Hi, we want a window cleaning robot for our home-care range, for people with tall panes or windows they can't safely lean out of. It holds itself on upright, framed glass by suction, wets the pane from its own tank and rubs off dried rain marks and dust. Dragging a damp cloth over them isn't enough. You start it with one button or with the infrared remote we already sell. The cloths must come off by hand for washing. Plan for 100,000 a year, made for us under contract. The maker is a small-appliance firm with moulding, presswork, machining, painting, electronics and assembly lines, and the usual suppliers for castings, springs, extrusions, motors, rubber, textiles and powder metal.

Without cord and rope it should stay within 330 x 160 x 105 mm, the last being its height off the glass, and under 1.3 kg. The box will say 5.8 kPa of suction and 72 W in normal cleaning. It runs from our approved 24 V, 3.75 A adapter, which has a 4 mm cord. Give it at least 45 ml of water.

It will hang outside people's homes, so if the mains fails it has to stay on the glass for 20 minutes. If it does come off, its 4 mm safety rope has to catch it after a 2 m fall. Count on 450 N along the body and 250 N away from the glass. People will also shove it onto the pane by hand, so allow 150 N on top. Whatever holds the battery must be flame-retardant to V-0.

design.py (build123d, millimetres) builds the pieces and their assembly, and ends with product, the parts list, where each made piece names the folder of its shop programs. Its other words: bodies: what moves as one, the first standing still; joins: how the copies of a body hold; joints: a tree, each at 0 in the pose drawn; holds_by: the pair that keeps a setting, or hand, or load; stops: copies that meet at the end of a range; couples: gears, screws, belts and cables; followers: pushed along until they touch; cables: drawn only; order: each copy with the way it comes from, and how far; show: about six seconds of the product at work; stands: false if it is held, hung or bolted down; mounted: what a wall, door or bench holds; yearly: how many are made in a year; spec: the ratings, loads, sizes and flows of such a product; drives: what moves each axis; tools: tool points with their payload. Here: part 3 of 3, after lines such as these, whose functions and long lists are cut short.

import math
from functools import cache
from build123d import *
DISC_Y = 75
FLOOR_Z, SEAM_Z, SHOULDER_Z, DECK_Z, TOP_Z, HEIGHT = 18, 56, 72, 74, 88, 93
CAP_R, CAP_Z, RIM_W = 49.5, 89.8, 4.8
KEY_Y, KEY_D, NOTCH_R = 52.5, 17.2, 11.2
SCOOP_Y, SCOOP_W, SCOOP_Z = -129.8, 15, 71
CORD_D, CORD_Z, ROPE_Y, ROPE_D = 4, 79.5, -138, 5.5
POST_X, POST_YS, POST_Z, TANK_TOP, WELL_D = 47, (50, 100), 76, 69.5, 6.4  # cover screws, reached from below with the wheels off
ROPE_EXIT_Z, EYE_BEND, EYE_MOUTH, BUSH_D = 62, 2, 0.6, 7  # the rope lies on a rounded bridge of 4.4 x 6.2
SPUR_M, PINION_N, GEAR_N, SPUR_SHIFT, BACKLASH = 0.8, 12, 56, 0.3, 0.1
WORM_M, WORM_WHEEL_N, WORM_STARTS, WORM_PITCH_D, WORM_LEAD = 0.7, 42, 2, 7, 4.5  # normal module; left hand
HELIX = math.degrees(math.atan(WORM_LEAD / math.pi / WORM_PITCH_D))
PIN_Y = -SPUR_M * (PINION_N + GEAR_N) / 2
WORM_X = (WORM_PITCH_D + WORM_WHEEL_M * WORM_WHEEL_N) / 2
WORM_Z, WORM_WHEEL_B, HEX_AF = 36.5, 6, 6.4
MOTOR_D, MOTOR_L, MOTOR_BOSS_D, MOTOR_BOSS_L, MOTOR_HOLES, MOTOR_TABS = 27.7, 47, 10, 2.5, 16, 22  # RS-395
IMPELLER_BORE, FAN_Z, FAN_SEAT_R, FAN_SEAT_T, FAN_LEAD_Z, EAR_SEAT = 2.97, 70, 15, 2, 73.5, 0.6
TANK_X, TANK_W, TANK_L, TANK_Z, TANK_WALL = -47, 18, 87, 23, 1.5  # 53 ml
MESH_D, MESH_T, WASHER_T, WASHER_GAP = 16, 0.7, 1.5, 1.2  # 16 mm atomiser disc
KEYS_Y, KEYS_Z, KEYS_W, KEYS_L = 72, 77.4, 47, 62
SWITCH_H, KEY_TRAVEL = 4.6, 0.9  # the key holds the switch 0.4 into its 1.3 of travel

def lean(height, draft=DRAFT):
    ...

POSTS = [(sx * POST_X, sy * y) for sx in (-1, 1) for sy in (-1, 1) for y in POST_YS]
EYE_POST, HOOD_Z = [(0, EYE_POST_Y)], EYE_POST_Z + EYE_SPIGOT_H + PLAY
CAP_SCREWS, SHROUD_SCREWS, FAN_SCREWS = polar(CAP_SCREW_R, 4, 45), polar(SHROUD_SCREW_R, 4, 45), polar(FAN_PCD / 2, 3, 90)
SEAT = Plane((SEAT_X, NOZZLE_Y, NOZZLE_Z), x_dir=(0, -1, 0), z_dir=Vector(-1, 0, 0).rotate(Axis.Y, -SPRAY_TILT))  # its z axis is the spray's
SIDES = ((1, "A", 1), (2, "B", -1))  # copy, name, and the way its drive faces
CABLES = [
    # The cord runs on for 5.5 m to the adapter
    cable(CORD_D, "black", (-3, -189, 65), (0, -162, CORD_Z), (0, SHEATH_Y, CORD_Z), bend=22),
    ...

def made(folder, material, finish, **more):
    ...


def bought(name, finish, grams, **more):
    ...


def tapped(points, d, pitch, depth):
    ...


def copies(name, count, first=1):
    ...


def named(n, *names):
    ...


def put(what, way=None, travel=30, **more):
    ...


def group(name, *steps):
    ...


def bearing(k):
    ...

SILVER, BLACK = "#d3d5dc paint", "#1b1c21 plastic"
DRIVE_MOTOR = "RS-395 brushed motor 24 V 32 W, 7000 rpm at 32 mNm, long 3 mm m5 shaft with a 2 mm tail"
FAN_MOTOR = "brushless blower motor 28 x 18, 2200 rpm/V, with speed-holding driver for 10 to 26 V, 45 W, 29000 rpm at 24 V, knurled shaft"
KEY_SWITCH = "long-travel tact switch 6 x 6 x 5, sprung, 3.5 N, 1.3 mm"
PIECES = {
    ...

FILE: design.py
    "Nozzle block": made("nozzle_block", "ABS", BLACK),
    "Battery pad": made("battery_pad", "silicone foam V0", "black foam"),
    "Battery strap": made("battery_strap", "PA6-GF30 V0", "dark grey plastic"),
    "Main board": made("main_board", "FR4", "green plastic"),
    "Key board": made("key_board", "FR4", "green plastic"),
    "Drive motor": bought(DRIVE_MOTOR, "zinc steel", 59, threads=tapped([(s * MOTOR_HOLES / 2, 0) for s in (-1, 1)], 2.5, 0.45, -5)),
    "Drive rotor": bought(DRIVE_MOTOR, "steel", 36),
    "Fan motor": bought(FAN_MOTOR, "aluminium", 34, threads=tapped(FAN_SCREWS, 2.5, 0.45, 5)),
    "Fan rotor": bought(FAN_MOTOR, "chrome", 22),
    "Bearing inner ring": {"bought": "BEARING 688"},  # sealed, as the air is damp
    "Bearing outer ring": {"bought": "BEARING 688"},
    "Thrust inner ring": {"bought": "BEARING 623"},
    "Thrust outer ring": {"bought": "BEARING 623"},
    "Gear pin": bought("hardened and ground dowel pin ISO 8734 A, 3 m6 x 24, 550 to 650 HV", "steel", 1.3, material="bearing steel 100Cr6"),
    "Worm bush": bought("oil-filled sintered bronze motor bush 3 x 5 x 3", "bronze", 0.3, material="sintered bronze"),
    "Gear clip": {"bought": "DIN6799 7"},
    "Wheel washer": {"bought": "ISO7089 M4", "finish": "stainless steel"},
    # The wheel, motor and fan screws have a nylon locking patch, which is not drawn
    "Wheel screw": {"bought": "ISO7045 M4x10", "finish": "stainless steel"},
    "Motor screw": {"bought": "ISO7045 M2.5x12"},
    "Fan screw": {"bought": "ISO7045 M2.5x6"},
    **{f"{name} screw": {"bought": "TAPPING 2.9x9.5"} for name in ("Case", "Drive", "Lid", "Shroud", "Cover")},
    **{f"{name} screw": {"bought": "TAPPING 2.2x6.5"} for name in ("Strap", "Board", "Key board", "Cap", "Clamp")},
    "Nozzle screw": {"bought": "TAPPING 2.2x6.5", "finish": "blackened steel"},
    "Atomiser": bought("ultrasonic mesh atomiser disc 16 mm, 110 kHz 2 W", "stainless steel", 0.8, material="stainless steel 316"),
    "Vent patch": bought("self-adhesive ePTFE vent membrane 8 mm", "white plastic", 0.02),
    "Battery": bought("lithium-ion pack 4 x 14500, 14.8 V 500 mAh with protection board and thermistor", "#2f62b5 plastic", 72),
    "Pressure sensor": bought("pressure sensor XGZP6859D 3.3 V", "black plastic", 0.5),
    "Power plug": bought("JST VH connector 2-way 10 A, header and locking plug", "white plastic", 1.2),
    "Switch plug": bought("JST VH connector 10 A, header B2P3-VH and locking 3-way plug with its middle way empty", "white plastic", 1.5),
    "Two-way plug": bought("JST XH connector 2-way 3 A, header and keyed plug", "white plastic", 0.4),
    "Battery plug": bought("JST XH connector 3-way 3 A, header and keyed plug", "white plastic", 0.5),
    "Fan plug": bought("JST XH connector 4-way 3 A, header and keyed plug", "white plastic", 0.6),
    "Key plug": bought("JST XH connector 7-way 3 A, header and keyed plug", "white plastic", 1),
    "Key switch": bought(KEY_SWITCH, "black plastic", 0.2),
    "Key switch stem": bought(KEY_SWITCH, "black plastic", 0.05),
    "Power switch": {"bought": "SWITCH rocker", "finish": "black plastic"},  # its rocker is drawn in one with its body
    "Cord bush": bought("rubber grommet for a 7 mm hole and a 4 mm cord", "black rubber", 0.3, material="rubber"),
    "Lead grommet": bought("slit slide-in grommet for a 7 mm notch and two 1.3 mm leads", "black rubber", 0.4, material="rubber"),
}
COUNTS = {
    **dict.fromkeys(("Wheel seal", "Gear case", "Gear case lid", "Gear pin", "Worm bush", "Drive motor", "Atomiser seal", "Key plug"), 2),
    **dict.fromkeys(("Thrust outer ring", "Lead grommet", "Nozzle screw", "Strap screw", "Clamp screw"), 2),
    **dict.fromkeys(("Bearing outer ring", "Motor screw", "Shroud screw", "Board screw", "Key board screw", "Cap screw"), 4),
    **dict.fromkeys(("Case screw", "Drive screw", "Lid screw"), 6), "Fan screw": 3, "Two-way plug": 3, "Cover screw": len(POSTS + EYE_POST)}
ALL = lambda name: copies(name, COUNTS.get(name, 1))
DISC_PIECES = ("Pad", "Pad hem", "Pad elastic", "Pad ring", "Wheel", "Wheel hub", "Wheel washer", "Wheel screw", "Output shaft", "Output gear", "Gear clip")
MOVING = {
    **{f"disc {side_name}": named(n, *DISC_PIECES) + copies("Bearing inner ring", 2, 2 * n - 1) for n, side_name, _ in SIDES},
    **{f"pinion {side_name}": named(n, "Pinion", "Worm wheel") for n, side_name, _ in SIDES},
    **{f"worm {side_name}": named(n, "Worm", "Drive rotor", "Thrust inner ring") for n, side_name, _ in SIDES},
    "fan": named(1, "Fan rotor", "Impeller", "Impeller cover"),
    "key": ["Start key-1"],
    "switch stem": ["Key switch stem-1"]}
BODY = [copy for name in PIECES if not any(f"{name}-1" in moving for moving in MOVING.values()) for copy in ALL(name)]
MAIN_PARTS = ALL("Two-way plug") + named(1, "Power plug", "Switch plug", "Battery plug", "Fan plug", "Key plug", "Pressure sensor")
LENS_COPIES = named(1, "Blue lens", "Dark lens", "Green lens")
ABOVE, BELOW, OUTSIDE = [0, 0, 1], [0, 0, -1], [-1, 0, 0]


def drive_steps(n, name, s):
    return [
        group(f"drive {name}",
              put(f"Gear case-{n}"), put(f"Worm bush-{n}", [0, -s, 0]),
              group(f"motor {name}", put(named(n, "Drive motor", "Drive rotor")),
                    put(named(n, "Thrust inner ring", "Thrust outer ring"), [0, s, 0], 35), put(f"Worm-{n}", [0, s, 0])),
              put(f"@motor {name}", [0, -s, 0], 40), put(copies("Motor screw", 2, 2 * n - 1), [0, s, 0], 13),
              group(f"shaft {name}", put(f"Output shaft-{n}"), put(bearing(2 * n - 1), BELOW), put(f"Output gear-{n}", ABOVE),
                    put(f"Gear clip-{n}", [0, -s, 0], 12), put(bearing(2 * n), ABOVE)),
              put(f"@shaft {name}", ABOVE, 40),
              group(f"pinion {name}", put(f"Pinion-{n}"), put(f"Worm wheel-{n}", ABOVE)),
              put(f"@pinion {name}", path=[[0, -s * lean(6, HELIX), 6], [0, 0, 25]]), put(f"Gear pin-{n}", ABOVE),  # in along the slant of its teeth
              put(f"Gear case lid-{n}", ABOVE), put(copies("Case screw", 3, 3 * n - 2), ABOVE)),
        put(f"@drive {name}", ABOVE, 70), put(copies("Drive screw", 3, 3 * n - 2), ABOVE, 50), put(f"Lead grommet-{n}", ABOVE)]


def disc_steps(n, name):
    """The pad is sewn first, and then stretched over its ring."""
    return [put(f"Wheel seal-{n}", BELOW), group(f"wheel {name}", put(f"Wheel-{n}"), put(f"Wheel hub-{n}", ABOVE)), put(f"@wheel {name}", BELOW),
            put(f"Wheel washer-{n}", BELOW), put(f"Wheel screw-{n}", BELOW),
            group(f"mop {name}", put(f"Pad ring-{n}"),
                  group(f"pad {name}", put(f"Pad-{n}"), put(f"Pad hem-{n}", ABOVE), put(f"Pad elastic-{n}", ABOVE)), put(f"@pad {name}", in_place="opened")),
            put(f"@mop {name}", BELOW)]


product = {
    "name": "Twin-disc window cleaning robot",
    "yearly": 100000,
    "pieces": PIECES,
    "bodies": {"disc A": MOVING["disc A"], "body": BODY, **MOVING},
    "joins": [
        *[[f"{a}-{n}", f"{b}-{n}", how] for n in (1, 2) for a, b, how in (
            ("Pad", "Pad hem", "sew"), ("Pad elastic", "Pad hem", "sew"), ("Pad ring", "Wheel", "snap"), ("Wheel hub", "Wheel", "press"),
            ("Gear pin", "Gear case", "press"), ("Worm bush", "Gear case", "press"), ("Worm", "Drive rotor", "press"), ("Thrust inner ring", "Drive rotor", "press"))],
        *[[ring, f"Output shaft-{n}", "press"] for n in (1, 2) for ring in copies("Bearing inner ring", 2, 2 * n - 1)],
        *[[grommet, "Chassis-1", "press"] for grommet in ALL("Lead grommet")],
        *[[seal, "Chassis-1", "glue"] for seal in ALL("Wheel seal")],
        *[[lens, "Cover-1", "glue"] for lens in LENS_COPIES],
        *[[part, "Main board-1", "solder"] for part in MAIN_PARTS],
        *[[part, "Key board-1", "solder"] for part in ("Key plug-2", "Key switch-1")],
        *[[f"{a}-1", f"{b}-1", how] for a, b, how in (
            ("Window", "Cover", "glue"), ("Panel", "Cover", "glue"), ("Cap face", "Cap rim", "glue"), ("Cord bush", "Cover", "snap"),
            ("Plenum gasket", "Plenum lid", "glue"), ("Filler plug", "Chassis", "snap"), ("Fan gasket", "Fan shroud", "glue"),
            ("Battery pad", "Plenum lid", "glue"), ("Impeller", "Fan rotor", "press"), ("Impeller cover", "Impeller", "weld"),
            ("Tank lid", "Tank", "weld"), ("Vent patch", "Tank lid", "glue"), ("Power switch", "Chassis", "snap"),
            ("Filler plug", "Tank", "press"))]],  # the plug is pulled out by hand for filling, and hangs on its tether
    "joints": [
        {"name": "disc A", "type": "hinge", "on": "disc A", "moves": "body", "at": [0, DISC_Y, FLOOR_Z], "axis": ABOVE},
        {"name": "disc B", "type": "hinge", "on": "body", "moves": "disc B", "at": [0, -DISC_Y, FLOOR_Z], "axis": ABOVE},
        {"name": "fan", "type": "hinge", "on": "body", "moves": "fan", "at": [0, 0, FAN_Z], "axis": BELOW},  # driven forward only
        *[{"name": f"pinion {name}", "type": "hinge", "on": "body", "moves": f"pinion {name}", "at": [0, s * (DISC_Y + PIN_Y), WORM_Z],
           "axis": ABOVE} for _, name, s in SIDES],
        *[{"name": f"worm {name}", "type": "hinge", "on": "body", "moves": f"worm {name}", "at": [s * WORM_X, s * (DISC_Y + PIN_Y), WORM_Z],
           "axis": [0, s, 0]} for _, name, s in SIDES],
        {"name": "start key", "type": "slide", "on": "body", "moves": "key", "at": [0, KEY_Y, TOP_Z], "axis": BELOW, "range": [0, KEY_TRAVEL],
         "holds_by": ["Key switch stem-1", "Start key-1"]},  # the switch's spring holds the key up against the cover
        {"name": "switch stem", "type": "slide", "on": "body", "moves": "switch stem", "at": [0, KEY_Y, KEYS_Z], "axis": BELOW, "range": [0, KEY_TRAVEL]}],
    "followers": [{"joint": "switch stem", "between": ["Key switch stem-1", "Start key-1"], "toward": -1}],
    "stops": [{"joint": "start key", "at": 0, "between": ["Start key-1", "Cover-1"]},
              {"joint": "switch stem", "at": KEY_TRAVEL, "between": ["Key switch stem-1", "Key switch-1"]}],  # the key ends on the bottomed stem
    "couples": [
        *[{"follows": f"pinion {name}", "drive": f"disc {name}", "ratio": s * GEAR_N / PINION_N, "between": named(n, "Pinion", "Output gear")}
          for n, name, s in SIDES],
        *[{"follows": f"worm {name}", "drive": f"pinion {name}", "ratio": WORM_WHEEL_N / WORM_STARTS, "between": named(n, "Worm", "Worm wheel")}
          for n, name, _ in SIDES]],

    # Discs: 32 mNm running and 44 mNm at the current limit, times 98, times 0.61 for the greased worm (11.6 degrees, 0.70), spur stage and bearings.
    #   At full suction a scrubbing disc slips at 1.1 to 1.9 N m: 66 N at R 59 with friction 0.27 to 0.45, and 0.1 for the lip seal. Each scrubs half of the time.
    #   On an upright pane the weight asks up to 0.9 N m of the gripping disc, less the other disc's reaction.
    # Fan: 97 m/s at the impeller's rim give about 5.8 kPa, 66 N a disc; 20,000 rpm give the 2.8 kPa, 32 N a disc, that hold it at rest.
    #   It is wound for the battery: 20,000 rpm need 10 V at the motor, and a pack that is empty at 12 V still gives 11.6 V; at 16 W the pack lasts 25 minutes.
    "drives": [*[{"joint": f"disc {name}", "by": named(n, "Drive motor", "Drive rotor"), "rated": 1.9, "peak": 2.6, "speed": 70 * 6} for n, name, _ in SIDES],
               {"joint": "fan", "by": ["Fan motor-1", "Fan rotor-1"], "rated": 0.012, "peak": 0.025, "speed": 29000 * 6}],
    "tools": [{"on": "Tank-1", "at": [TANK_X, 0, (TANK_Z + TANK_TOP) / 2], "payload_kg": 0.055}],
    "cables": CABLES,
    "order": [
        put("Chassis-1"), put("Power switch-1", BELOW),
        *[step for n, name, s in SIDES for step in drive_steps(n, name, s)],
        group("lid", put("Plenum lid-1"), put("Plenum gasket-1", BELOW), put("Battery pad-1", ABOVE)),
        put("@lid", ABOVE), put(ALL("Lid screw"), ABOVE),
        group("fan", put("Fan shroud-1"), put(["Fan motor-1", "Fan rotor-1"], ABOVE), put(ALL("Fan screw"), BELOW),
              group("impeller", put("Impeller-1"), put("Impeller cover-1", BELOW)), put("@impeller", BELOW), put("Fan gasket-1", BELOW)),
        put("@fan", ABOVE), put(ALL("Shroud screw"), ABOVE),
        group("spray", put("Tank-1"), put("Wick-1", path=[list(SEAT.z_dir * -(WASHER_GAP + TANK_WALL)), [0, 0, 25]]), put("Tank lid-1", ABOVE), put("Vent patch-1", ABOVE),
              put("Atomiser seal-1", OUTSIDE), put("Atomiser-1", OUTSIDE), put("Atomiser seal-2", OUTSIDE),
              put("Nozzle block-1", OUTSIDE), put(ALL("Nozzle screw"), OUTSIDE)),
        put("@spray", ABOVE, 75), put("Filler plug-1", BELOW),
        group("main board", put("Main board-1"), put(MAIN_PARTS, ABOVE)), put("@main board", ABOVE), put(ALL("Board screw"), ABOVE),
        put("Battery-1", ABOVE, 40), put("Battery strap-1", ABOVE), put(ALL("Strap screw"), ABOVE),
        group("cover", put("Cover-1"), put(["Window-1", "Start key-1", *LENS_COPIES], BELOW, 40), put("Cord bush-1", [0, -1, 0]),
              put("Cord clamp-1", BELOW, 40), put(ALL("Clamp screw"), BELOW),
              group("key board", put("Key board-1"), put(["Key switch-1", "Key switch stem-1"], ABOVE), put("Key plug-2", BELOW)),
              put("@key board", BELOW, 40), put(ALL("Key board screw"), BELOW)),
        put("@cover", ABOVE, 45), put(ALL("Cover screw"), BELOW, 70),
        put("Cap rim-1", ABOVE), put(ALL("Cap screw"), ABOVE), put(["Cap face-1", "Panel-1"], ABOVE),
        *[step for n, name, _ in SIDES for step in disc_steps(n, name)]],
    "show": [
        {"move": {"start key": KEY_TRAVEL}, "seconds": 0.3},
        {"move": {"start key": 0, "fan": 1440}, "light": True, "seconds": 0.5},
        {"move": {"disc A": 35, "disc B": -360, "fan": 5760}, "seconds": 1.3},
        {"move": {"disc A": -35, "disc B": 360, "fan": 12960}, "seconds": 2.2},
        {"move": {"disc A": 0, "disc B": 0, "fan": 17280}, "seconds": 1.4}],
    # Nothing fastens it: suction under both pads holds it on the pane, and switched off it stands on them by itself.
    "stands": False,
    "mounted": ["Pad-1"],
    "spec": {
        "size": [295, 145, HEIGHT], "grams": 1170, "volts": 24, "watts": 72,
        "loads": [*[{"joint": f"disc {name}", "newton_metres": 2.6} for _, name, _ in SIDES],  # stalled against the window's frame
                  {"on": "Cover-1", "newtons": 150, "at": [0, -DISC_Y, TOP_Z]},  # pressed onto the pane by hand
                  # Caught by its rope after a fall of 2 m; a jerk across the body mostly swings it round, and is less
                  {"on": "Cover-1", "newtons": 450, "way": [0, -1, 0], "at": [0, ROPE_Y - ROPE_D / 2, SCOOP_Z - 3]},
                  {"on": "Cover-1", "newtons": 250, "way": ABOVE, "at": [0, ROPE_Y - ROPE_D, ROPE_EXIT_Z + ROPE_D / 2]}],
        "flows": [{"of": "air", "bar": 0.058, "in": [8, s * DISC_Y + 5, 2], "out": [CAP_R - RIM_W, 0, (TOP_Z + CAP_Z) / 2]} for s in (1, -1)]},
}
